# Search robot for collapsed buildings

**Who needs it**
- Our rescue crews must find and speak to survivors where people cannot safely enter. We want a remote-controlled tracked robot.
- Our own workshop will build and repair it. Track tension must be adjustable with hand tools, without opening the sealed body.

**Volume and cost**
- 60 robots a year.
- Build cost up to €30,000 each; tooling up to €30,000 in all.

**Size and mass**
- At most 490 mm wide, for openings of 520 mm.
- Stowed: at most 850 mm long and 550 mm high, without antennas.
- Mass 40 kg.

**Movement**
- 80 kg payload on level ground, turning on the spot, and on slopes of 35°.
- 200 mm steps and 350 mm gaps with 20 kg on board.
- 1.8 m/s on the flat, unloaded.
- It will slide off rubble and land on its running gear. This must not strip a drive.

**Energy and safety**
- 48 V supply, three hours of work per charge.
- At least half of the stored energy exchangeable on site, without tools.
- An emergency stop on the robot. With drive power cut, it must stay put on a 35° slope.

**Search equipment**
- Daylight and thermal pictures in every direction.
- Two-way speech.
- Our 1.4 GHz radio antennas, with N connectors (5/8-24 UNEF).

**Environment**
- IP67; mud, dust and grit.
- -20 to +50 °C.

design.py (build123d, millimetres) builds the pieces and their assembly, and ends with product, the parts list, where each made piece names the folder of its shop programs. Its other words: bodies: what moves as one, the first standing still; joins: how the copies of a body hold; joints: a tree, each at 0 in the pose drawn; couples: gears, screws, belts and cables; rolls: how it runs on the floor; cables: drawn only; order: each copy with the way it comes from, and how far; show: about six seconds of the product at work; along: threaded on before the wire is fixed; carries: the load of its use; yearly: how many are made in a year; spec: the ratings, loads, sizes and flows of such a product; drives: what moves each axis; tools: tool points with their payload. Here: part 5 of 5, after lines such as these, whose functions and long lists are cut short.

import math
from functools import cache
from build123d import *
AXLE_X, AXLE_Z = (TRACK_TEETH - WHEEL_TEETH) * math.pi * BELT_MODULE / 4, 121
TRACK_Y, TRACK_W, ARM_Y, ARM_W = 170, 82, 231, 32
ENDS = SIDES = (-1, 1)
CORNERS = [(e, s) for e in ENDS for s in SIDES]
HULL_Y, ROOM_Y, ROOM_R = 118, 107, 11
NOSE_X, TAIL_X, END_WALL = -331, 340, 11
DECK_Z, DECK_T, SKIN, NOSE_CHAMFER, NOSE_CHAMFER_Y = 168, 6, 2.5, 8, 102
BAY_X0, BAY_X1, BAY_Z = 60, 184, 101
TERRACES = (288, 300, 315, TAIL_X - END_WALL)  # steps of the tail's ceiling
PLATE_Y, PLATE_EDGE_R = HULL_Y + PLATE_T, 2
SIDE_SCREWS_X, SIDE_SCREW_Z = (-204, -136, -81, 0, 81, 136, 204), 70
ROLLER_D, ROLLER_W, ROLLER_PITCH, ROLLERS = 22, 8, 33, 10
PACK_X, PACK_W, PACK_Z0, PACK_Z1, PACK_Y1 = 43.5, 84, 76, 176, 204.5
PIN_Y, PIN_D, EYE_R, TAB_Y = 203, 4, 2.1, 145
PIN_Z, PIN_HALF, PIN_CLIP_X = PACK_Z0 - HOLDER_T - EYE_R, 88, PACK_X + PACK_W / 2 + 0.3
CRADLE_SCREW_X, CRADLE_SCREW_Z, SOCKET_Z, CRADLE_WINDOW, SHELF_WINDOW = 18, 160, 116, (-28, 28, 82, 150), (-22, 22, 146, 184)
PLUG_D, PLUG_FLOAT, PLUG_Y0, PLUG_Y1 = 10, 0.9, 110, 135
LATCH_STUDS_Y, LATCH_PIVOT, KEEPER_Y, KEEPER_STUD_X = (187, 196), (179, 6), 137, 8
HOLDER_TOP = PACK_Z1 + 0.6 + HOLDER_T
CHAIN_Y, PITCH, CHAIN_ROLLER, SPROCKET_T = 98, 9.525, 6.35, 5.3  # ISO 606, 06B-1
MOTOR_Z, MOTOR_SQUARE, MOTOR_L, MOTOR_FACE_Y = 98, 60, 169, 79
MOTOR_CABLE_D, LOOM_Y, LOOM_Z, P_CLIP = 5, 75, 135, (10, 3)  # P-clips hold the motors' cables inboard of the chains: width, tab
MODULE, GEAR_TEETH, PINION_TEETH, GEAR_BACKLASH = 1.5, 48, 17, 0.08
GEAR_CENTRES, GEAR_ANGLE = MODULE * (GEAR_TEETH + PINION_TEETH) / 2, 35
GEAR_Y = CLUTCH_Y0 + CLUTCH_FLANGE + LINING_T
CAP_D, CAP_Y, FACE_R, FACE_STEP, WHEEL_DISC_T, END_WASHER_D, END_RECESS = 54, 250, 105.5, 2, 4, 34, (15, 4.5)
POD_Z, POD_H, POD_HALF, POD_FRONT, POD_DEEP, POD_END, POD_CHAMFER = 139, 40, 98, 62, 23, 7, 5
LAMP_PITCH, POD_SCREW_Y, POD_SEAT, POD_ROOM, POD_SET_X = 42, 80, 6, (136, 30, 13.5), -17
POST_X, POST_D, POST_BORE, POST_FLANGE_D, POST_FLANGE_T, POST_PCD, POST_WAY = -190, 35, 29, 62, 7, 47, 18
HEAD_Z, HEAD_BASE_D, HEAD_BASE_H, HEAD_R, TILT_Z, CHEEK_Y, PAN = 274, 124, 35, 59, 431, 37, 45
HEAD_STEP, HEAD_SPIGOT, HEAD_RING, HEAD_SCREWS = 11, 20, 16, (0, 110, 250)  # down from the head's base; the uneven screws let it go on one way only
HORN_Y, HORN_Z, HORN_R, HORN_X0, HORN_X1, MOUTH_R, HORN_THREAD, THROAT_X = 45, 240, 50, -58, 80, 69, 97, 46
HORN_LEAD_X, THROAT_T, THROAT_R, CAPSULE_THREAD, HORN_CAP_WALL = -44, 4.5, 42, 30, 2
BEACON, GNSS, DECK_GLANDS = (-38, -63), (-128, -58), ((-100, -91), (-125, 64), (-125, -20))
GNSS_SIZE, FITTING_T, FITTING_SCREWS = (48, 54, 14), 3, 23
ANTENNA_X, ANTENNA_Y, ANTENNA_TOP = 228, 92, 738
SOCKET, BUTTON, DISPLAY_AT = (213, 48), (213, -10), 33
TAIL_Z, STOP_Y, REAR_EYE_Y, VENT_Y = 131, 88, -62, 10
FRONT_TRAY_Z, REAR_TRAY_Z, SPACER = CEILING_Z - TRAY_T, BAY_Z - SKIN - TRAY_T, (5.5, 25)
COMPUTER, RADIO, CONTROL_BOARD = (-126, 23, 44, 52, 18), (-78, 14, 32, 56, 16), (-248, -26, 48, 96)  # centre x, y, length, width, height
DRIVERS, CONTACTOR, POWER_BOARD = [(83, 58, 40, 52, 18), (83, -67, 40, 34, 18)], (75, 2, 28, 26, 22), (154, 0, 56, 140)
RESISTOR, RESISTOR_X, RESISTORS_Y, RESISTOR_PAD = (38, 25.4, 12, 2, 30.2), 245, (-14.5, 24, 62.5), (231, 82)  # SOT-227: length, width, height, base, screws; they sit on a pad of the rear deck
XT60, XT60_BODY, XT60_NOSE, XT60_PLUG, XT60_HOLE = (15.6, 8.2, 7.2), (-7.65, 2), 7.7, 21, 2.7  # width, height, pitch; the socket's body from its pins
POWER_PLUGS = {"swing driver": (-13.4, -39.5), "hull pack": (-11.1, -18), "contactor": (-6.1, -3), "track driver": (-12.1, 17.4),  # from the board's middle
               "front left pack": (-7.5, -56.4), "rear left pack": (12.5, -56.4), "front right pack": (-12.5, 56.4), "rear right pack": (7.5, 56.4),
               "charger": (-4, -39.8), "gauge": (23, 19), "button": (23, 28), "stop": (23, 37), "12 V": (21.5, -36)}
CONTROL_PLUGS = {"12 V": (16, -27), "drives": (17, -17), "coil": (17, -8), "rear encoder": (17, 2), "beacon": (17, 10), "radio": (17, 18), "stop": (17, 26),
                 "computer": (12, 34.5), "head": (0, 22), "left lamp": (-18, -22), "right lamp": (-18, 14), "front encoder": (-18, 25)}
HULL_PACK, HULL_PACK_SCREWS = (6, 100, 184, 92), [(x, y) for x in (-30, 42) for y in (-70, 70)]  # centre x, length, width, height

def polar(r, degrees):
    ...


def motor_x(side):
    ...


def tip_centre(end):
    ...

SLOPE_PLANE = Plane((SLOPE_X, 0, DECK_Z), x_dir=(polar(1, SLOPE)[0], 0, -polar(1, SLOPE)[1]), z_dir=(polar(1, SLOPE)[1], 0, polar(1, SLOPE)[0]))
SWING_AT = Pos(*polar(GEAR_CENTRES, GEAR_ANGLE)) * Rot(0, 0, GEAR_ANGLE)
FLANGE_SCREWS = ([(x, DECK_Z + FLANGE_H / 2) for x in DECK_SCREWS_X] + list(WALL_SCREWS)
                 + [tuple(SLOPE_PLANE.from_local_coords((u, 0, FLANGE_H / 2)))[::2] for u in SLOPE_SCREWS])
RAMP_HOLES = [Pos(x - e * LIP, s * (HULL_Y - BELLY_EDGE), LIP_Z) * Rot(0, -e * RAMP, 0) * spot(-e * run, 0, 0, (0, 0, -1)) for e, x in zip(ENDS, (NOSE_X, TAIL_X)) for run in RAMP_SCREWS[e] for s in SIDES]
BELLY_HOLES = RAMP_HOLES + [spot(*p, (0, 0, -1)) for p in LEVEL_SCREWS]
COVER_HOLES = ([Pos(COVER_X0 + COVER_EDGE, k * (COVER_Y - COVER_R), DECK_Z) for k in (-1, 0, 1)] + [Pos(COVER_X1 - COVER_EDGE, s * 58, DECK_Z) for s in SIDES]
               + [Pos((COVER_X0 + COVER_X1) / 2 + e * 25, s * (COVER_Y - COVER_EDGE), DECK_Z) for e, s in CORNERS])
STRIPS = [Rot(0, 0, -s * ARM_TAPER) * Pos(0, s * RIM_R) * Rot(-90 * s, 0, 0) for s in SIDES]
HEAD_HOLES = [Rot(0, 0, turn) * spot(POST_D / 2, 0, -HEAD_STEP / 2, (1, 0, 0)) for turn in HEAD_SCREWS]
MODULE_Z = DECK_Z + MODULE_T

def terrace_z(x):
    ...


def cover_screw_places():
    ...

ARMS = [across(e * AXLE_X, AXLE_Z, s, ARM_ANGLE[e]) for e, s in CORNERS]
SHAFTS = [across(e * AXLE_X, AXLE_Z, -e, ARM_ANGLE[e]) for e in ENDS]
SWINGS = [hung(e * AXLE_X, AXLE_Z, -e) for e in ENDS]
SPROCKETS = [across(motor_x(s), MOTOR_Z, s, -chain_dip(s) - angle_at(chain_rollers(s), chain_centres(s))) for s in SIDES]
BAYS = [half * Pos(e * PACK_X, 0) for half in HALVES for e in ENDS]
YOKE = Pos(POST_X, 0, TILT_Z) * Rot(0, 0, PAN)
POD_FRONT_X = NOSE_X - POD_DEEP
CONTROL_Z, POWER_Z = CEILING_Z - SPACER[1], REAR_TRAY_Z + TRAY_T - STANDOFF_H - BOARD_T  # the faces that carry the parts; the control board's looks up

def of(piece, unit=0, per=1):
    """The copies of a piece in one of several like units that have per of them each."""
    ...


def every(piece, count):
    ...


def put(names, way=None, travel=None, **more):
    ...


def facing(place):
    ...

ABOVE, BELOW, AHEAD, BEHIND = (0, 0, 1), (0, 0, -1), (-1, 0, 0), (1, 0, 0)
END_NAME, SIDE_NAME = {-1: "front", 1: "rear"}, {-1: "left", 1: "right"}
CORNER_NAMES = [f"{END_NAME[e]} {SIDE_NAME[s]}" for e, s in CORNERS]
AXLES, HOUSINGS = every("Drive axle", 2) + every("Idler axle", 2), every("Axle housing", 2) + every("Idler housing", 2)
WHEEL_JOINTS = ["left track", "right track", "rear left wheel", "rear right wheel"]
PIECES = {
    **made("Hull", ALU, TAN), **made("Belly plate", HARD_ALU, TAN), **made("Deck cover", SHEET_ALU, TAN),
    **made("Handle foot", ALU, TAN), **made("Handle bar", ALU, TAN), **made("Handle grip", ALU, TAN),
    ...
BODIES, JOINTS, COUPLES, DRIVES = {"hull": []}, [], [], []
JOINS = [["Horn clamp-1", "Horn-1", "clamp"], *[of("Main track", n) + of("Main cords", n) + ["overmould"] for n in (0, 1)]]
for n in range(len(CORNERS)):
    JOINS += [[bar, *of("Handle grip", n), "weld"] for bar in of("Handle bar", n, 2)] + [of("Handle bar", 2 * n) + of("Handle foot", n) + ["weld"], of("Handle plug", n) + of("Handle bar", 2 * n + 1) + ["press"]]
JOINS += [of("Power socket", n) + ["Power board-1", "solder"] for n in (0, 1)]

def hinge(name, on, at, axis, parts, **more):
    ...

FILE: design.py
# The controller keeps the two pairs of flippers apart. Pointing straight inward, a flipper's cleats brush those of the other axle's belt.
for n, e in enumerate(ENDS):
    arms = f"{END_NAME[e]} flippers"  # the gear turns with the shaft; in a fall it slips between its linings
    parts = [c for piece in ("Cross shaft", "Clutch hub", "Clutch set screw", "Swing gear", "Pressure plate", "Clutch nut", "Encoder rotor", "Encoder set screw") for c in of(piece, n)]
    parts += [c for piece in ("Clutch lining", "Clutch O-ring", "Disc spring", "Shaft bearing inner", "Arm key", "Arm hub", "Flipper plate", "Wheel bearing inner", "End washer", "End screw", "Flipper track", "Flipper cords") for c in of(piece, n, 2)]
    parts += [c for piece in ("Tip slider", "Slider bolt", "Slider nut", "Tip bearing outer", "Slide strip") for c in of(piece, n, 4)] + of("Arm screw", n, 12) + of("Strip screw", n, 12)
    hinge(arms, "hull", (e * AXLE_X, 0, AXLE_Z), (0, -e, 0), parts, range=[-180, 180])
    hinge(f"{END_NAME[e]} pinion", "hull", (SWINGS[n] * SWING_AT * Pos(0, 0, GEAR_Y)).position, (0, -e, 0), of("Swing motor shaft", n) + of("Swing pinion", n))
    COUPLES.append({"follows": f"{END_NAME[e]} pinion", "drive": arms, "ratio": -GEAR_TEETH / PINION_TEETH, "between": of("Swing pinion", n) + of("Swing gear", n)})
    DRIVES.append({"joint": arms, "by": of("Swing motor", n) + of("Swing motor shaft", n), "rated": 82, "peak": 123, "speed": 32, "brake": True})
    JOINS += [of(bush, n) + of("Swing bracket", n) + ["press"] for bush in ("Clutch bush", "Cheek bush")]

for k, (e, s) in enumerate(CORNERS):
    corner, arms, wheel = CORNER_NAMES[k], f"{END_NAME[e]} flippers", WHEEL_JOINTS[k]
    parts = [AXLES[k]] + [c for piece in ("Axle circlip", "Main wheel", "Wheel ring", "Shaft bearing outer", "Shaft seal", "Hub seal") for c in of(piece, k)] + of("Axle bearing inner", k, 2) + of("Wheel screw", k, 6)
    hinge(wheel, "hull", (e * AXLE_X, s * TRACK_Y, AXLE_Z), (0, -1, 0), parts + (of("Axle sprocket", k) if e < 0 else []))
    x, z = tip_centre(e)
    hinge(f"{corner} tip", arms, (x, s * ARM_Y, z), (0, -1, 0), of("Tip axle", k) + [c for piece in ("Tip bearing inner", "Tip wheel", "Tip cap", "Tip axle screw") for c in of(piece, k, 2)] + of("Tip cap screw", k, 12))
    hinge(f"{corner} flipper wheel", arms, (e * AXLE_X, s * CAP_Y, AXLE_Z), (0, -1, 0), of("Flipper wheel", k) + of("Wheel hub", k) + of("Wheel hub screw", k, 4) + of("Wheel bearing outer", k) + of("Hub ring", k) + of("Hub ring screw", k, 6))
    outer_tip, inner_tip = of("Tip wheel", k, 2)
    COUPLES += [{"follows": f"{corner} tip", "drive": wheel, "between": [inner_tip] + of("Main wheel", k), "belt": of("Flipper track", k)[0]},
                {"follows": f"{corner} flipper wheel", "drive": f"{corner} tip", "between": of("Flipper wheel", k) + [outer_tip], "belt": of("Flipper track", k)[0]}]
    JOINS += [[ring, HOUSINGS[k], "press"] for ring in of("Axle bearing outer", k, 2) + of("Axle seal", k)]
    JOINS += [[ring, AXLES[k], "press"] for ring in of("Axle bearing inner", k, 2) + of("Shaft bearing outer", k) + of("Shaft seal", k) + of("Hub seal", k)]
    JOINS += [of("Axle circlip", k) + [AXLES[k], "snap"], of("Wheel bearing outer", k) + of("Wheel hub", k) + ["press"], of("Flipper track", k) + of("Flipper cords", k) + ["overmould"]]
    JOINS += [[ring, slider, "press"] for ring, slider in zip(of("Tip bearing outer", k, 2), of("Tip slider", k, 2))]
JOINS += [[clip, *of("Hinge pin", n), "snap"] for n in (0, 1) for clip in of("Hinge clip", n, 2)]
JOINS += [[grommet, "Hull-1", "press"] for grommet in every("Nose grommet", 3)] + [["Horn grommet-1", "Horn-1", "press"]]
JOINS += [[standoff, "Rear tray-1", "press"] for standoff in every("Standoff", 4)]

# A track motor's 1.27 N m x 18 x 2 x 0.91 give 41.6 N m up to 0.96 m/s, and the same power up to 1.9 m/s; its driver limits the peak to 55 N m.
for n, s in enumerate(SIDES):
    side = SIDE_NAME[s]
    hinge(f"{side} sprocket", "hull", (motor_x(s), s * CHAIN_Y, MOTOR_Z), (0, -1, 0), of("Track motor shaft", n) + of("Motor sprocket", n) + of("Sprocket set screw", n))
    COUPLES += [{"follows": f"{side} sprocket", "drive": f"{side} track", "between": of("Motor sprocket", n) + of("Axle sprocket", n), "belt": f"{side.title()} chain-1"},
                {"follows": f"rear {side} wheel", "drive": f"{side} track", "between": of("Main wheel", n + 2) + of("Main wheel", n), "belt": of("Main track", n)[0]}]
    DRIVES.append({"joint": f"{side} track", "by": of("Track motor", n) + of("Track motor shaft", n), "rated": 41.6, "peak": 55, "speed": 1000, "brake": True})

# To change a pack, lift the latch, fold the door down onto the floor and pull the pack off its socket.
for k, (bay, name) in enumerate(zip(BAYS, ("rear left", "front left", "front right", "rear right"))):
    door, latch, opening, studs, nuts = f"{name} door", f"{name} latch", -Plane(bay).x_dir, of("Latch stud", k, 4), of("Latch nut", k, 4)
    hinge(door, "hull", (bay * Pos(0, PIN_Y, PIN_Z)).position, opening, of("Battery door", k) + of("Door pad", k) + of("Latch", k) + studs[:2] + nuts[:2], range=[0, 131], after={latch: 15}, holds_by=of("Latch lever", k) + of("Keeper", k))
    hinge(latch, door, (bay * Pos(0, LATCH_PIVOT[0], HOLDER_TOP + LATCH_PIVOT[1])).position, opening, of("Latch lever", k), range=[0, 60], holds_by=of("Latch lever", k) + of("Latch", k))
    BODIES[f"{name} pack"] = of("Battery pack", k)
    JOINTS.append({"name": f"{name} pack", "type": "slide", "on": "hull", "moves": f"{name} pack", "at": list((bay * Pos(0, PLATE_Y, SOCKET_Z)).position), "axis": list(Plane(bay).y_dir),
                   "range": [0, 90], "comes_out": True, "after": {latch: 15, door: 131}, "holds_by": of("Battery door", k) + of("Battery pack", k)})
    JOINS += [[stud, *of(sheet, k), "press"] for stud, sheet in zip(studs, ["Battery door"] * 2 + ["Battery cradle"] * 2)]
    JOINS += [of("Door pad", k) + of("Battery door", k) + ["glue"], of("Pack seal", k) + of("Battery socket", k) + ["press"]]

hinge("pan", "hull", (POST_X, 0, HEAD_Z + HEAD_BASE_H), ABOVE, ["Head yoke-1"] + every("Yoke screw", 10))
hinge("tilt", "pan", (POST_X, 0, TILT_Z), (*polar(1, PAN + 90), 0), ["Head ball-1", "Camera window-1", "Thermal window-1"], range=[-80, 105])
DRIVES += [{"joint": "pan", "by": ["Head base-1", "Head yoke-1"], "rated": 0.8, "peak": 1.5, "speed": 100},
           {"joint": "tilt", "by": ["Head yoke-1", "Head ball-1"], "rated": 0.5, "peak": 1, "speed": 100}]

# ---------------------------------------------------------------- order of assembly
ORDER = [put("Hull-1")]


def fit(group, steps, way=None, travel=None, **more):
    ORDER.extend([{"group": group, "steps": steps}, put("@" + group, way, travel, **more)])


for n, s in enumerate(SIDES):
    outward, inward = (0, s, 0), (0, -s, 0)
    ORDER += [put(of("Socket O-ring", n, 2), outward, 5), put(of("Battery socket", n, 2), outward, 25), put(of("Pack seal", n, 2), outward, 20), put(of("Idler stud", n, 3), outward, 15),
              put(f"{SIDE_NAME[s].title()} plate-1", outward, 30), put(of("Side screw", n, len(SIDE_SCREWS_X)), outward, 20), put(of("Flange screw", n, len(FLANGE_SCREWS)), inward, 15)]
for k, (e, s) in enumerate(CORNERS):
    inward, (upright, rod) = (0, -s, 0), of("Handle bar", k, 2)
    fit(f"{CORNER_NAMES[k]} handle", [put(of("Handle foot", k)), put(upright, inward, 10), put(of("Handle grip", k), ABOVE, 10), put(rod, BEHIND, 10), put(of("Handle plug", k), BEHIND, 15)], inward, 20)
ORDER += [put("Handle lug-1", (0, 1, 0), 20), put("Strap eye-1", (0, 1, 0), 20), *[put(of("Lug screw", k, 2), (0, -s, 0), 20) for k, (e, s) in enumerate(CORNERS)],
          put(every("Gland O-ring", 3) + every("Antenna O-ring", 2) + every("Panel O-ring", 2), ABOVE, 5),
          put(every("Deck gland", 3) + every("Antenna socket", 2) + ["Power button-1"], ABOVE, 30), put(["Tether socket-1", "Dust cap-1"], ABOVE, 30), put(every("Fitting screw", 8), ABOVE, 20),
          put("Display O-ring-1", SLOPE_PLANE.z_dir, 5), put("Battery display-1", SLOPE_PLANE.z_dir, 20), put("Display nut-1", -SLOPE_PLANE.z_dir, 20),
          put(every("Braking resistor", 3), BELOW, 110), put(every("Resistor screw", 6), BELOW, 20),  # on thermal grease
          put(["Stop O-ring-1"] + every("Tail O-ring", 2), BEHIND, 5), put(["Stop button-1", "Rear camera-1", "Vent-1"], BEHIND, 40), put("Rear camera nut-1", AHEAD, 20), put(every("Nose grommet", 3), BEHIND, 15)]
for k, (e, s) in enumerate(CORNERS):
    outward, inward, n = (0, s, 0), (0, -s, 0), SIDES.index(s)
    near, far = ([f"Axle bearing {ring}-{2 * k + j}" for ring in ("inner", "outer")] for j in (1, 2))
    steps, clip = [put(HOUSINGS[k]), put(near, inward, 20), put(far, outward, 25), put(of("Axle seal", k), outward, 12), put(AXLES[k], outward, 95)], put(of("Axle circlip", k), inward, 10)
    if e < 0:
        fit(f"{CORNER_NAMES[k]} axle unit", steps + [put(of("Housing O-ring", n), inward, 30)], outward, 45)
        ORDER += [put(of("Housing screw", n, 6), outward, 15), put(of("Axle sprocket", n), path=[[0, -20 * s, 0], [40, 0, -80]]), clip]
    else:
        fit(f"{CORNER_NAMES[k]} axle unit", steps + [clip, put(of("Idler O-ring", n), inward, 10)], outward, 20)
        ORDER += [put(of("Idler washer", n, 3), outward, 15), put(of("Idler nut", n, 3), outward, 15), put(of("Tension screw", n), BEHIND, 35)]
# All leads are laid, and plugged into the trays' units, before the motors go in under them.
fit("front tray", [put("Front tray-1"), put(["Computer-1", "Radio-1"], BELOW, 20), put(every("Unit screw", 4), BELOW, 12)], BELOW, 110)
ORDER += [put(every("Front tray washer", 3), BELOW, 10), put(every("Front tray screw", 3), BELOW, 15)]
fit("rear tray", [put("Rear tray-1"), put(every("Standoff", 4), ABOVE, 12), put(["Track driver-1", "Swing driver-1", "Contactor-1"], BELOW, 20),
                  {"group": "power board", "steps": [put("Power board-1"), put(every("Power socket", 2), BELOW, 10)]}, put("@power board", BELOW, 20),
                  put(every("Unit screw", 10)[4:] + of("Board screw", 1, 4), BELOW, 12), put(every("Power plug", 2), AHEAD, 12)], BELOW, 45)
ORDER.append(put(every("Rear tray screw", 4), ABOVE, 12))
fit("control board", [put("Control board-1"), put(every("Board spacer", 4), ABOVE, 10), put(of("Board screw", 0, 4), BELOW, 12)], BELOW, 110)
ORDER.append(put(every("Spacer screw", 4), ABOVE, 12))
for n, s in ((1, 1), (0, -1)):  # each drive is jacked back on its slots until its chain sags 2 mm
    outward, inward, clips = (0, s, 0), (0, -s, 0), slice(2 * n, 2 * n + 2)
    guard = [put("Chain guard-1", outward, 25), put(every("Guard screw", 2), outward, 20)] if s > 0 else []
    fit(f"{SIDE_NAME[s]} drive", [put(of("Motor bracket", n)), put(of("Nut bar", n, 2), BELOW, 10), put(f"{SIDE_NAME[s].title()} jack screw-1", AHEAD, 25), *guard,
                                  put(every("Cable clip", 3)[clips], inward, 10), put(every("Clip screw", 3)[clips], inward, 12), put(of("Track motor", n) + of("Track motor shaft", n), inward, 30),
                                  put(of("Track motor screw", n, 4), outward, 25), put(of("Motor sprocket", n), outward, 25),
                                  put(of("Sprocket set screw", n), facing(SPROCKETS[n] * Rot(90, 0, 0)), 10)], BELOW, 110)
    ORDER += [put(of("Motor bracket screw", n, 4), ABOVE, 25), put(f"{SIDE_NAME[s].title()} chain-1", in_place="wound")]  # laid round and closed by its connecting link
for n, e in enumerate(ENDS):  # the shaft lines its bracket up, and then the bracket's screws are tightened
    gear_side, motor_side, (inner, outer) = (0, -e, 0), (0, e, 0), zip(of("Clutch lining", n, 2), of("Clutch O-ring", n, 2))
    stack = (*inner, of("Swing gear", n), *outer, of("Pressure plate", n), *of("Disc spring", n, 2), of("Clutch nut", n))
    clutch = {"group": f"{END_NAME[e]} clutch", "steps": [put(of("Clutch hub", n))] + [put(part, gear_side, 40) for part in stack]}
    motor = {"group": f"{END_NAME[e]} swing motor", "steps": [put(of("Swing motor", n) + of("Swing motor shaft", n)), put(of("Swing pinion", n), gear_side, 30)]}
    fit(f"{END_NAME[e]} swing drive", [put(of("Swing bracket", n)), put(of("Cheek bush", n), motor_side, 50), put(of("Clutch bush", n), gear_side, 15),
                                       motor, put("@" + motor["group"], motor_side, 50), put(of("Swing motor screw", n, 4), gear_side, 55),
                                       clutch, put("@" + clutch["group"], gear_side, 50), put(of("Nut bar", n + 2, 2), (-e, 0, 0), 40),
                                       put(of("Encoder stator", n) + of("Encoder rotor", n), motor_side, 12), put(of("Encoder screw", n, 2), motor_side, 12)], BELOW, 110)
    ORDER += [put(of("Swing bracket screw", n, 4), ABOVE, 25), put(of("Cross shaft", n), gear_side, 470),
              put(of("Clutch set screw", n) + of("Encoder set screw", n), facing(SHAFTS[n] * Rot(90, 0, 0)), 25)]
fit("pod", [put("Nose pod-1"), put(every("Pod O-ring", 3), AHEAD, 5), *[put(of("Lamp", n) + of("Lamp lens", n), AHEAD, 20) for n in (0, 1)], put("Nose camera-1", AHEAD, 20),
            put("Nose camera nut-1", BEHIND, 20), put("Camera set screw-1", ABOVE, 12), put("Pod gasket-1", BEHIND, 10)], AHEAD, 30)
ORDER += [put(every("Pod screw", 2), AHEAD, 25), put("Satellite antenna-1", ABOVE, 30), put(every("Fitting screw", 10)[8:], ABOVE, 20), put("Hull battery-1", BELOW, 110), put(every("Battery screw", 4), ABOVE, 20)]
# The control board is plugged from above, through the hatch; the head's lead is drawn up through cover and post and plugged into the head.
ORDER += [put("Cover seal-1", ABOVE, 10), put("Deck cover-1", ABOVE, 10), put(every("Cover screw", len(COVER_HOLES)), ABOVE, 12),
          put("Post O-ring-1", ABOVE, 5), put("Camera post-1", ABOVE, 20), put(every("Post screw", 4), ABOVE, 20)]
fit("head", [put(["Head base-1", "Head yoke-1", "Head ball-1", "Camera window-1", "Thermal window-1"]), put("Head O-ring-1", BELOW, 10)]
    + [put(screw, facing(YOKE * place), 8) for screw, place in zip(every("Yoke screw", 10), cover_screw_places())], ABOVE, 25)
ORDER += [put(screw, facing(place), 12) for screw, place in zip(every("Head screw", 3), HEAD_HOLES)]
ORDER += [put("Belly gasket-1", BELOW, 60), put("Belly plate-1", BELOW, 60), put(every("Belly screw", len(BELLY_HOLES))[len(RAMP_HOLES):], BELOW, 15)]
ORDER += [put(of("Belly screw", k, 2), facing(hole), 15) for k, hole in enumerate(RAMP_HOLES[::2])]
for n, s in enumerate(SIDES):
    outward = (0, s, 0)
    for k in (2 * n, 2 * n + 1):
        studs, nuts = of("Latch stud", k, 4), of("Latch nut", k, 4)
        fit(f"cradle {k + 1}", [put(of("Battery cradle", k)), put(studs[2:], BELOW, 10), put(of("Keeper", k), ABOVE, 10), put(nuts[2:], ABOVE, 10)], outward, 30)
        ORDER += [put(of("Cradle screw", k, 2), outward, 12), put(of("Battery pack", k), outward, 90)]
        fit(f"door {k + 1}", [put(of("Battery door", k)), put(studs[:2], BELOW, 10), put(of("Door pad", k), (0, -s, 0), 10)], outward, 70)
        ORDER += [put(of("Latch", k) + of("Latch lever", k), ABOVE, 15), put(nuts[:2], ABOVE, 10)]
    ORDER += [put(of("Hinge pin", n), AHEAD, 2 * PIN_HALF), put(of("Hinge clip", n, 2), outward, 10)]
for k, (e, s) in enumerate(CORNERS):
    outward = (0, s, 0)
    ORDER += [put(of("Shaft seal", k), outward, 55), put(of("Shaft bearing inner", k) + of("Shaft bearing outer", k), outward, 50),
              put(of("Arm key", k), path=[list(Plane(ARMS[k]).x_dir * 4), [0, 40 * s, 0]]), put(of("Hub seal", k), outward, 40)]
# A track goes on round its two wheels, with the rear axle slid forward, and the rail is lifted in over its rib.
# Both sides are then tensioned alike, and the idler housings and the rear swing bracket clamped; later, a long socket reaches the idler nuts through both wheels.
for n, s in enumerate(SIDES):
    outward, inward, side = (0, s, 0), (0, -s, 0), SIDE_NAME[s]
    cured = {"group": f"{side} belt", "steps": [put(of("Main cords", n)), put(of("Main track", n), in_place="poured")]}
    fit(f"{side} wheels", [put(of("Main wheel", n) + of("Main wheel", n + 2)), cured, put("@" + cured["group"], in_place="wound")], outward, 115)
    ORDER += [put(of("Wheel ring", n) + of("Wheel ring", n + 2), outward, 50), put(of("Wheel screw", n, 6) + of("Wheel screw", n + 2, 6), outward, 20)]
    fit(f"{side} rail", [put(of("Rail", n)), put(of("Roller", 2 * n, ROLLERS), inward, 15), put(of("Roller", 2 * n + 1, ROLLERS), outward, 15),
                         put(of("Track guide", n), BELOW, 15), put(of("Guide screw", n, 4), BELOW, 20)], path=[[0, 0, 6], [0, 48 * s, 0], [0, 0, -5.5], [0, 55 * s, 0]])
    ORDER += [put(of("Rail screw", n, 4), inward, 25), put(of("Heel screw", n, 4), outward, 20)]
for k, (e, s) in enumerate(CORNERS):
    ways, corner = ((0, s, 0), (0, -s, 0)), CORNER_NAMES[k]
    steps = [put(of("Flipper plate", k)), put(of("Arm hub", k), ways[1], 25), put(of("Arm screw", k, 6), ways[0], 15)]
    for j, rim in enumerate(STRIPS):
        steps += [put(of("Slide strip", 2 * k + j), facing(ARMS[k] * rim), 10), put(of("Strip screw", 2 * k + j, 3), facing(ARMS[k] * rim), 12)]
    for j, way in enumerate(ways):
        steps += [{"group": f"{corner} slider {j + 1}", "steps": [put(of("Tip slider", 2 * k + j)), put(of("Tip bearing inner", 2 * k + j) + of("Tip bearing outer", 2 * k + j), ways[1 - j], 10)]},
                  put(f"@{corner} slider {j + 1}", way, 20)] + ([put(of("Tip axle", k), ways[1], 25)] if j == 0 else [])
    steps += [put(of("Slider bolt", k, 2), ways[0], 20), put(of("Slider nut", k, 2), ways[1], 12)]
    for j, way in enumerate(ways):
        steps += [put(of("Tip wheel", 2 * k + j), way, 15), put(of("Tip cap", 2 * k + j), way, 15), put(of("Tip cap screw", 2 * k + j, 6) + of("Tip axle screw", 2 * k + j), way, 15)]
    fit(f"{corner} flipper", steps, ways[0], 45)
    fit(f"{corner} belt", [put(of("Flipper cords", k)), put(of("Flipper track", k), in_place="poured")], in_place="wound")  # endless: it goes on with the flipper, the tip slid in, and the spoked wheel shuts its rib in
    fit(f"{corner} spoked wheel", [put(of("Flipper wheel", k)), put(of("Wheel hub", k), ways[1], 20), put(of("Wheel hub screw", k, 4), ways[1], 15),
                                   put(of("Wheel bearing inner", k) + of("Wheel bearing outer", k), ways[0], 15), put(of("Hub ring", k), ways[0], 10), put(of("Hub ring screw", k, 6), ways[0], 12)], ways[0], 20)
    ORDER += [put(of("End washer", k), ways[0], 15), put(of("End screw", k), ways[0], 25)]
fit("talk module", [put("Module plate-1"), put("Horn clamp-1", ABOVE, 10), put(["Beacon base-1", "Beacon lens-1"], ABOVE, 10), put(every("Foot screw", 4), BELOW, 15)], ABOVE, 20)
ORDER.append(put(every("Module screw", 4), ABOVE, 15))
fit("horn", [put("Horn-1"), put("Horn grommet-1", BELOW, 8), put("Capsule O-ring-1", BEHIND, 50), put("Talk capsule-1", BEHIND, 50),
             {"group": "horn cap", "steps": [put("Horn cap-1"), put("Horn O-ring-1", BEHIND, 10)]}, put("@horn cap", AHEAD, 15)], BEHIND, 90)
ORDER += [put("Clamp screw-1", (0, -1, 0), 50), put(every("Antenna", 2), ABOVE, 20)]

# ---------------------------------------------------------------- cables inside the hull
LANE_Y, LANE_STEP, LANE_RISE, LANE_LEVELS, PLUG_H = 94.5, 3.5, 54, (72, 78, 83, 86.5, 90, 94), 11
OVER_CONTROL, UNDER_POWER = CONTROL_Z + PLUG_H + 10, POWER_Z - PLUG_H - 10


def cable(d, *corners, finish="black rubber"):
    """Straight runs from corner to corner, joined by bends of over three diameters' radius."""
    points = [Vector(c) for c in corners]
    ways = [(b - a).normalized() for a, b in zip(points, points[1:])]
    through = [(points[0], ways[0])]
    for corner, before, after in zip(points[1:], ways, ways[1:]):
        run = 3.2 * d * math.tan(math.radians(before.get_angle(after) / 2))
        through += [(corner - before * run, before), (corner + after * run, after)]
    return {"d": d, "finish": finish, "through": [["hull", list(p), list(way)] for p, way in through + [(points[-1], ways[-1])]]}


def lane(side, level, row=0):
    """Forward between the hull's wall and its battery, from under the bay up to over the motors."""
    y, z = side * (LANE_Y + row * LANE_STEP), LANE_LEVELS[level]
    return [(25, y, z), (-35, y, z + LANE_RISE)]


def from_tail(side, level, row=0):
    (_, y, z), _ = way = lane(side, level, row)
    return [(205, y, z + 34), (193, y, z), *way]


def turn_in(way, x, y):
    """From the end of a lane on to x, and across the hull to y."""
    return [*way, (x, *way[-1][1:]), (x, y, way[-1][2])]


def to_control(plug, level):
    """Along the hull at that level to the control board's nearer edge, over it and down into a plug."""
    u, v = CONTROL_PLUGS[plug]
    x, y, way = CONTROL_BOARD[0], CONTROL_BOARD[1] + v, 1 if u >= 0 else -1
    return [(x + 52 * way, y, level), (x + 33 * way, y, OVER_CONTROL), (x + u, y, OVER_CONTROL), (x + u, y, CONTROL_Z + PLUG_H)]


def lane_to_control(way, x, plug):
    end = to_control(plug, way[-1][2])
    return turn_in(way, x, end[0][1]) + end


def to_power(plug):
    x, y = POWER_BOARD[0] + POWER_PLUGS[plug][0], POWER_BOARD[1] + POWER_PLUGS[plug][1]
    return [(x, y, UNDER_POWER), (x, y, POWER_Z - PLUG_H)]


def tail_to_power(plug, row):
    """Round the rear swing motor's end and the bulkhead, and up into a plug of the power board."""
    x, y = BAY_X1 - 7 - 3 * row, LANE_Y + 3 * row
    return [(222, y, 132), (200, y, UNDER_POWER + 2), (x, y, UNDER_POWER + 2), *to_power(plug)]


def from_xt60(plug):
    """Where the lead leaves the plug in that socket."""
    u, v = POWER_PLUGS[plug]
    return Vector(POWER_BOARD[0] + u + XT60_BODY[0] - XT60_PLUG, POWER_BOARD[1] + v + XT60[2] / 2, PLUG_Z)

def from_socket(end, side):
    """Out of the end face of a side pack's socket, to where its lead turns."""
    return [(end * PACK_X, side * y, SOCKET_Z) for y in (PLUG_Y0, LANE_Y)]


RED, GREY = "#c0281e plastic", "#77797d plastic"
BOARD_EDGE, BOARD_END, PLUG_Z = POWER_BOARD[0] - POWER_BOARD[2] / 2, POWER_BOARD[3] / 2, POWER_Z - 4
DRIVER_END, TRACK_SIDE, SWING_SIDE = DRIVERS[0][1] + DRIVERS[0][3] / 2, DRIVERS[0][1] - DRIVERS[0][3] / 2, DRIVERS[1][1] + DRIVERS[1][3] / 2
CONTACTOR_BACK, CONTACTOR_SIDE = CONTACTOR[0] + CONTACTOR[2] / 2, CONTACTOR[1] - CONTACTOR[3] / 2
COMPUTER_FRONT, COMPUTER_BACK, COMPUTER_Z = COMPUTER[0] - COMPUTER[2] / 2, COMPUTER[0] + COMPUTER[2] / 2, FRONT_TRAY_Z - COMPUTER[4]
PACK_LANE_Y, MOTOR_LANE_Y, SWING_X = ROOM_Y - 2.5, LANE_Y + LANE_STEP, AXLE_X - polar(GEAR_CENTRES, GEAR_ANGLE)[0]
LAMP_BACK, (GLAND_LEFT, GLAND_RIGHT, GLAND_MIDDLE) = POD_FRONT_X + 14, DECK_GLANDS
TERMINAL_X, TERMINAL_Z = RESISTOR_X - 6.5, terrace_z(TERRACES[0]) - RESISTOR[2]
CABLES = [
    # 48 V: each pack has a lead and a plug of its own
    *[cable(3.5, *from_socket(-1, s), (-12, s * PACK_LANE_Y, 81), (144, s * PACK_LANE_Y, 81), (144, s * BOARD_END, PLUG_Z), finish=RED) for s in SIDES],
    *[cable(3.5, *from_socket(1, s), (PACK_X + 4, s * PACK_LANE_Y, 86), (164, s * PACK_LANE_Y, 86), (164, s * BOARD_END, PLUG_Z), finish=RED) for s in SIDES],
    cable(5, (HULL_PACK[0] + HULL_PACK[1] / 2, -21.5, PLUG_Z), (BOARD_EDGE, -21.5, PLUG_Z), finish=RED),
    # the leads of contactor and drivers run round to their sides, and so have slack for unplugging
    cable(5, from_xt60("contactor"), from_xt60("contactor") - (9, 0), (98, -16, PLUG_Z), (76, -16, PLUG_Z), (66, CONTACTOR_SIDE, PLUG_Z), finish=RED),
    cable(5, from_xt60("track driver"), from_xt60("track driver") - (7, 0), (93, 21, 74), (77, 21, 78), (68, TRACK_SIDE, PLUG_Z), finish=RED),
    cable(3.5, (BOARD_EDGE, -42, PLUG_Z), (110, -42, PLUG_Z), (92, -34, PLUG_Z), (74, -38, PLUG_Z), (70, SWING_SIDE, PLUG_Z), finish=RED),
    cable(2.5, (TAIL_X - 28, STOP_Y + 3, TAIL_Z), (302, STOP_Y + 3, TAIL_Z), (280, LANE_Y, 138), (240, LANE_Y, 138), *tail_to_power("stop", 0)),
    cable(2.5, (*BUTTON, DECK_Z - 16), (*BUTTON, 138), *tail_to_power("button", 1)),
    cable(2.5, SLOPE_PLANE.from_local_coords((DISPLAY_AT, 0, -10)), SLOPE_PLANE.from_local_coords((DISPLAY_AT, 0, -22)), (228, 40, 138), *tail_to_power("gauge", 2)),
    cable(2.5, (SOCKET[0] + 3, SOCKET[1], DECK_Z - 16), (SOCKET[0] + 3, SOCKET[1], 141), *tail_to_power("charger", 3)),
    cable(3, (100, DRIVER_END, 84), (114, LANE_Y, 76), (193, LANE_Y, 76), (213, LANE_Y, 129.5), (TERMINAL_X, RESISTORS_Y[2] + 7.5, 129.5), (TERMINAL_X, RESISTORS_Y[2] + 7.5, TERMINAL_Z), finish=RED),
    *[cable(3, (TERMINAL_X, a + 11, TERMINAL_Z + 1.5), (TERMINAL_X, b - 11, TERMINAL_Z + 1.5), finish=RED) for a, b in zip(RESISTORS_Y, RESISTORS_Y[1:])],
    # motors: phases, brake and encoder in one sheath
    cable(MOTOR_CABLE_D, (motor_x(-1) + 8, LOOM_Y, LOOM_Z), (-90, LOOM_Y, LOOM_Z), (-81, 103.5, LOOM_Z), (-44, 103.5, LOOM_Z), lane(1, 0, 1)[0], (80, MOTOR_LANE_Y, 72), (94, DRIVER_END, 80)),
    cable(MOTOR_CABLE_D, (motor_x(1) + 2, -72, LOOM_Z - 2), (motor_x(1) + 2, 40, LOOM_Z - 2), (motor_x(1) + 2, MOTOR_LANE_Y, LOOM_Z), (-38, MOTOR_LANE_Y, LOOM_Z), lane(1, 1, 1)[0], (66, MOTOR_LANE_Y, 78), (82, DRIVER_END, 80)),
    cable(MOTOR_CABLE_D, (7 - SWING_X, -80, 123), (-192, -LOOM_Y, LOOM_Z), (-106, -LOOM_Y, LOOM_Z), (-90, -MOTOR_LANE_Y, 131), *lane(-1, 0, 1)[::-1], (64, -MOTOR_LANE_Y, 72), (80, -DRIVER_END, 80)),
    cable(MOTOR_CABLE_D, (SWING_X, 73, 123), (211, -30, 132), (211, -MOTOR_LANE_Y, 132), (186, -MOTOR_LANE_Y, 76), (112, -MOTOR_LANE_Y, 76), (96, -DRIVER_END, 80)),
    # 12 V and signals from the rear tray and the tail to the front
    cable(3, *to_power("12 V")[::-1], (150, -89, UNDER_POWER + 2), (66, -92, 72), (52, -LANE_Y - 1, 83), *lane_to_control(lane(-1, 2), -66, "12 V"), finish=RED),
    cable(2.5, (70, -DRIVER_END, 86.5), (59, -LANE_Y, 86.5), *lane_to_control(lane(-1, 3), -62, "drives"), finish=GREY),
    cable(2.5, (92, TRACK_SIDE, 80), (92, SWING_SIDE, 80), finish=GREY),
    cable(2.5, (CONTACTOR_BACK, -7, 91), (108, -7, 91), (108, -MOTOR_LANE_Y, 86.5), *lane_to_control(lane(-1, 3, 1), -58, "coil")),
    cable(2.5, (TAIL_X - 28, STOP_Y - 3, TAIL_Z), (302, STOP_Y - 3, TAIL_Z), (280, 84, 140), (222, 84, 140), *from_tail(1, 4), (-76, LANE_Y, 140), (-76, 50, 137.5), (-76, 0, 137.5), *to_control("stop", 137.5)),
    cable(2.5, (AXLE_X - 19, -35, 132), (222, -35, 139), (205, -35, 139), (205, -80, 139), *lane_to_control(from_tail(-1, 4), -54, "rear encoder"), finish=GREY),
    cable(2.5, (TAIL_X - 20, REAR_EYE_Y, TAIL_Z), (308, REAR_EYE_Y, TAIL_Z), (304, -103, 140), (218, -103, 140), *turn_in(from_tail(-1, 5, 1), -108, -60), (-99, -20, 147), (-99, 2, 147),
          (COMPUTER_BACK, 7, 147), finish=GREY),
    cable(2.5, (SOCKET[0] - 3, SOCKET[1], DECK_Z - 16), (SOCKET[0] - 3, SOCKET[1], 141), (205, 82, 141), *turn_in(from_tail(1, 4, 1), -92, 60), (COMPUTER_BACK, 46, 144), finish=GREY),
    cable(3, (ANTENNA_X, ANTENNA_Y, DECK_Z - 10), (ANTENNA_X, ANTENNA_Y, 146), *from_tail(1, 5), (-50, LANE_Y, 145.5), (-70, LANE_Y, 145.5), (-70, RADIO[1] + RADIO[3] / 2, 145.5)),
    cable(3, (ANTENNA_X, -ANTENNA_Y, DECK_Z - 10), (ANTENNA_X, -ANTENNA_Y, 146), *turn_in(from_tail(-1, 5), -68, RADIO[1] - RADIO[3] / 2)),
    # front tray, nose and deck
    cable(2.5, (COMPUTER_FRONT, 8.5, 146), *to_control("computer", 146)),
    cable(2.5, (RADIO[0] - RADIO[2] / 2, -8, 144), *to_control("radio", 144)),
    cable(3, (COMPUTER_BACK, 30, 150), (RADIO[0] - RADIO[2] / 2, 30, 150), finish=GREY),
    cable(2.5, (GNSS[0] - 8, GNSS[1] - GNSS_SIZE[1] / 2, 171), (GNSS[0] - 8, -94, 171), (GNSS[0] - 8, -94, 188), (GNSS[0], -45, 188), (*GLAND_MIDDLE, 190), (*GLAND_MIDDLE, DECK_Z + 12)),
    cable(2.5, (*GLAND_MIDDLE, DECK_Z - 11), (*GLAND_MIDDLE, 130), (GLAND_MIDDLE[0], 30, 130), (GLAND_MIDDLE[0], 30, COMPUTER_Z)),
    cable(2.5, (-19 - AXLE_X, 35, 132), (-300, 35, 132), *to_control("front encoder", 132), finish=GREY),
    *[cable(2.5, (LAMP_BACK, s * LAMP_PITCH, POD_Z), (-312, s * LAMP_PITCH, POD_Z), *to_control(f"{SIDE_NAME[s]} lamp", POD_Z)) for s in SIDES],
    cable(2.5, (LAMP_BACK, 0, POD_Z), (-312, 0, POD_Z), (-290, 27, 148), (COMPUTER_FRONT, 27, 148), finish=GREY),
    cable(3, (POST_X + 6, -2, HEAD_Z - HEAD_STEP), (POST_X + 6, -2, 150), *to_control("head", 150)),
    cable(3, (POST_X, 4, HEAD_Z - HEAD_STEP), (POST_X, 4, 150), (-170, 18, 150), (COMPUTER_FRONT, 18, 150), finish=GREY),
    cable(3, (BEACON[0] - 33, BEACON[1] - 12, 190), (*GLAND_LEFT, 191), (*GLAND_LEFT, DECK_Z + 12)),
    cable(2.5, (*GLAND_LEFT, DECK_Z - 11), (*GLAND_LEFT, 144), (GLAND_LEFT[0], -76, 144), (-114, -56, 144), (-114, -16, 149), *to_control("beacon", 149)),
    cable(3, (THROAT_X - 14, HORN_Y, HORN_Z), (HORN_LEAD_X, HORN_Y, HORN_Z), (HORN_LEAD_X, HORN_Y, 176), (-80, 54, 176), (*GLAND_RIGHT, 197), (*GLAND_RIGHT, DECK_Z + 12)),
    cable(2.5, (*GLAND_RIGHT, DECK_Z - 11), (*GLAND_RIGHT, 146), (GLAND_RIGHT[0], COMPUTER[1] + COMPUTER[3] / 2, 146)),
]

product = {
    "name": "Six-track search and rescue robot",
    "yearly": 60,
    "pieces": PIECES,
    "bodies": BODIES,
    "joins": JOINS,
    "joints": JOINTS,
    "couples": COUPLES,
    "drives": DRIVES,
    # It runs on the belts round these wheels; each side has its own motor, and it steers by their difference
    "rolls": {"along": [-1, 0, 0], "wheels": [["left track", "Main wheel-1"], ["right track", "Main wheel-2"]], "driven_by": "left track"},
    "tools": [{"on": "Module plate-1", "at": [0, 0, MODULE_Z], "payload_kg": 80}],  # carried on its tracks; the flippers lift the robot with 25 kg
    # 48 V battery rail: hull pack 17.4 Ah and four side packs of 5.8 Ah, each with its BMS and fuse and behind an ideal diode of its own, so no pack feeds another and an empty socket is dead.
    # The side packs are changed as a set and charged off the robot; the charger comes in by the tether socket and feeds the hull pack through a diode, 3 A fused.
    # 48 V drive rail: through the contactor and 80 V fuses of 30 and 10 A to the track driver and the swing driver, which are set to draw 24 and 6 A at most.
    # A self-protecting PTC resistor precharges it; the contactor closes once the drivers report their voltage.
    # From 56 V the track driver's chopper burns what the motors give back in three resistors in parallel on the hull: 4 ohm, 784 W against the drives' 723 W, and 600 W for good.
    # 48 V logic rail, 2 A fused: through the power button to the gauge and the step-down converter.
    # 12 V, 4 A, from the power board to the control board, where each branch has its fuse: computer 1.5 A, radio 1, stop button and contactor's coil 0.5, head 1.25, lamps 0.75, beacon 0.375.
    # The first three lie behind a diode and 2000 uF, and so ride through a short outside the hull. 5 V and 3.3 V are made on the control board.
    # Each motor's phases, brake and encoder share one cable to its driver; the drivers, the computer and the head hang on one CAN bus. The flipper encoders go to the control board.
    # The stop button breaks the coil's supply with one contact and the precharge with the other: the drivers are cut off and the spring brakes fall in, while computer and radio stay on.
    # Cameras, talk capsule, satellite antenna and fibre tether go to the computer, both antennas to the radio. There is no fan: the hull takes the heat.
    "cables": CABLES,
    "order": ORDER,
    "show": [{"move": {"left track": 180, "right track": 180, "front flippers": -50, "pan": -45}, "seconds": 1.6},
             {"move": {"left track": 360, "right track": 360, "rear flippers": 100, "pan": -130, "tilt": 50}, "seconds": 1.6},
             {"move": {"left track": 540, "right track": 540, "front flippers": 45, "rear flippers": -25, "pan": 40, "tilt": -25}, "seconds": 1.8},
             {"move": {"front flippers": 0, "rear flippers": 0, "pan": 0, "tilt": 0}, "seconds": 1.2}],
    "carries": [{"on": ["Hull-1"], "newtons": 800}],
    "spec": {"size": [None, 490, None], "grams": 40000, "volts": 48, "ip": 67, "run_hours": 3,
             "loads": [{"joint": f"{END_NAME[e]} flippers", "newton_metres": 123} for e in ENDS] + [{"joint": joint, "newton_metres": 55} for joint in WHEEL_JOINTS[:2]]},
}
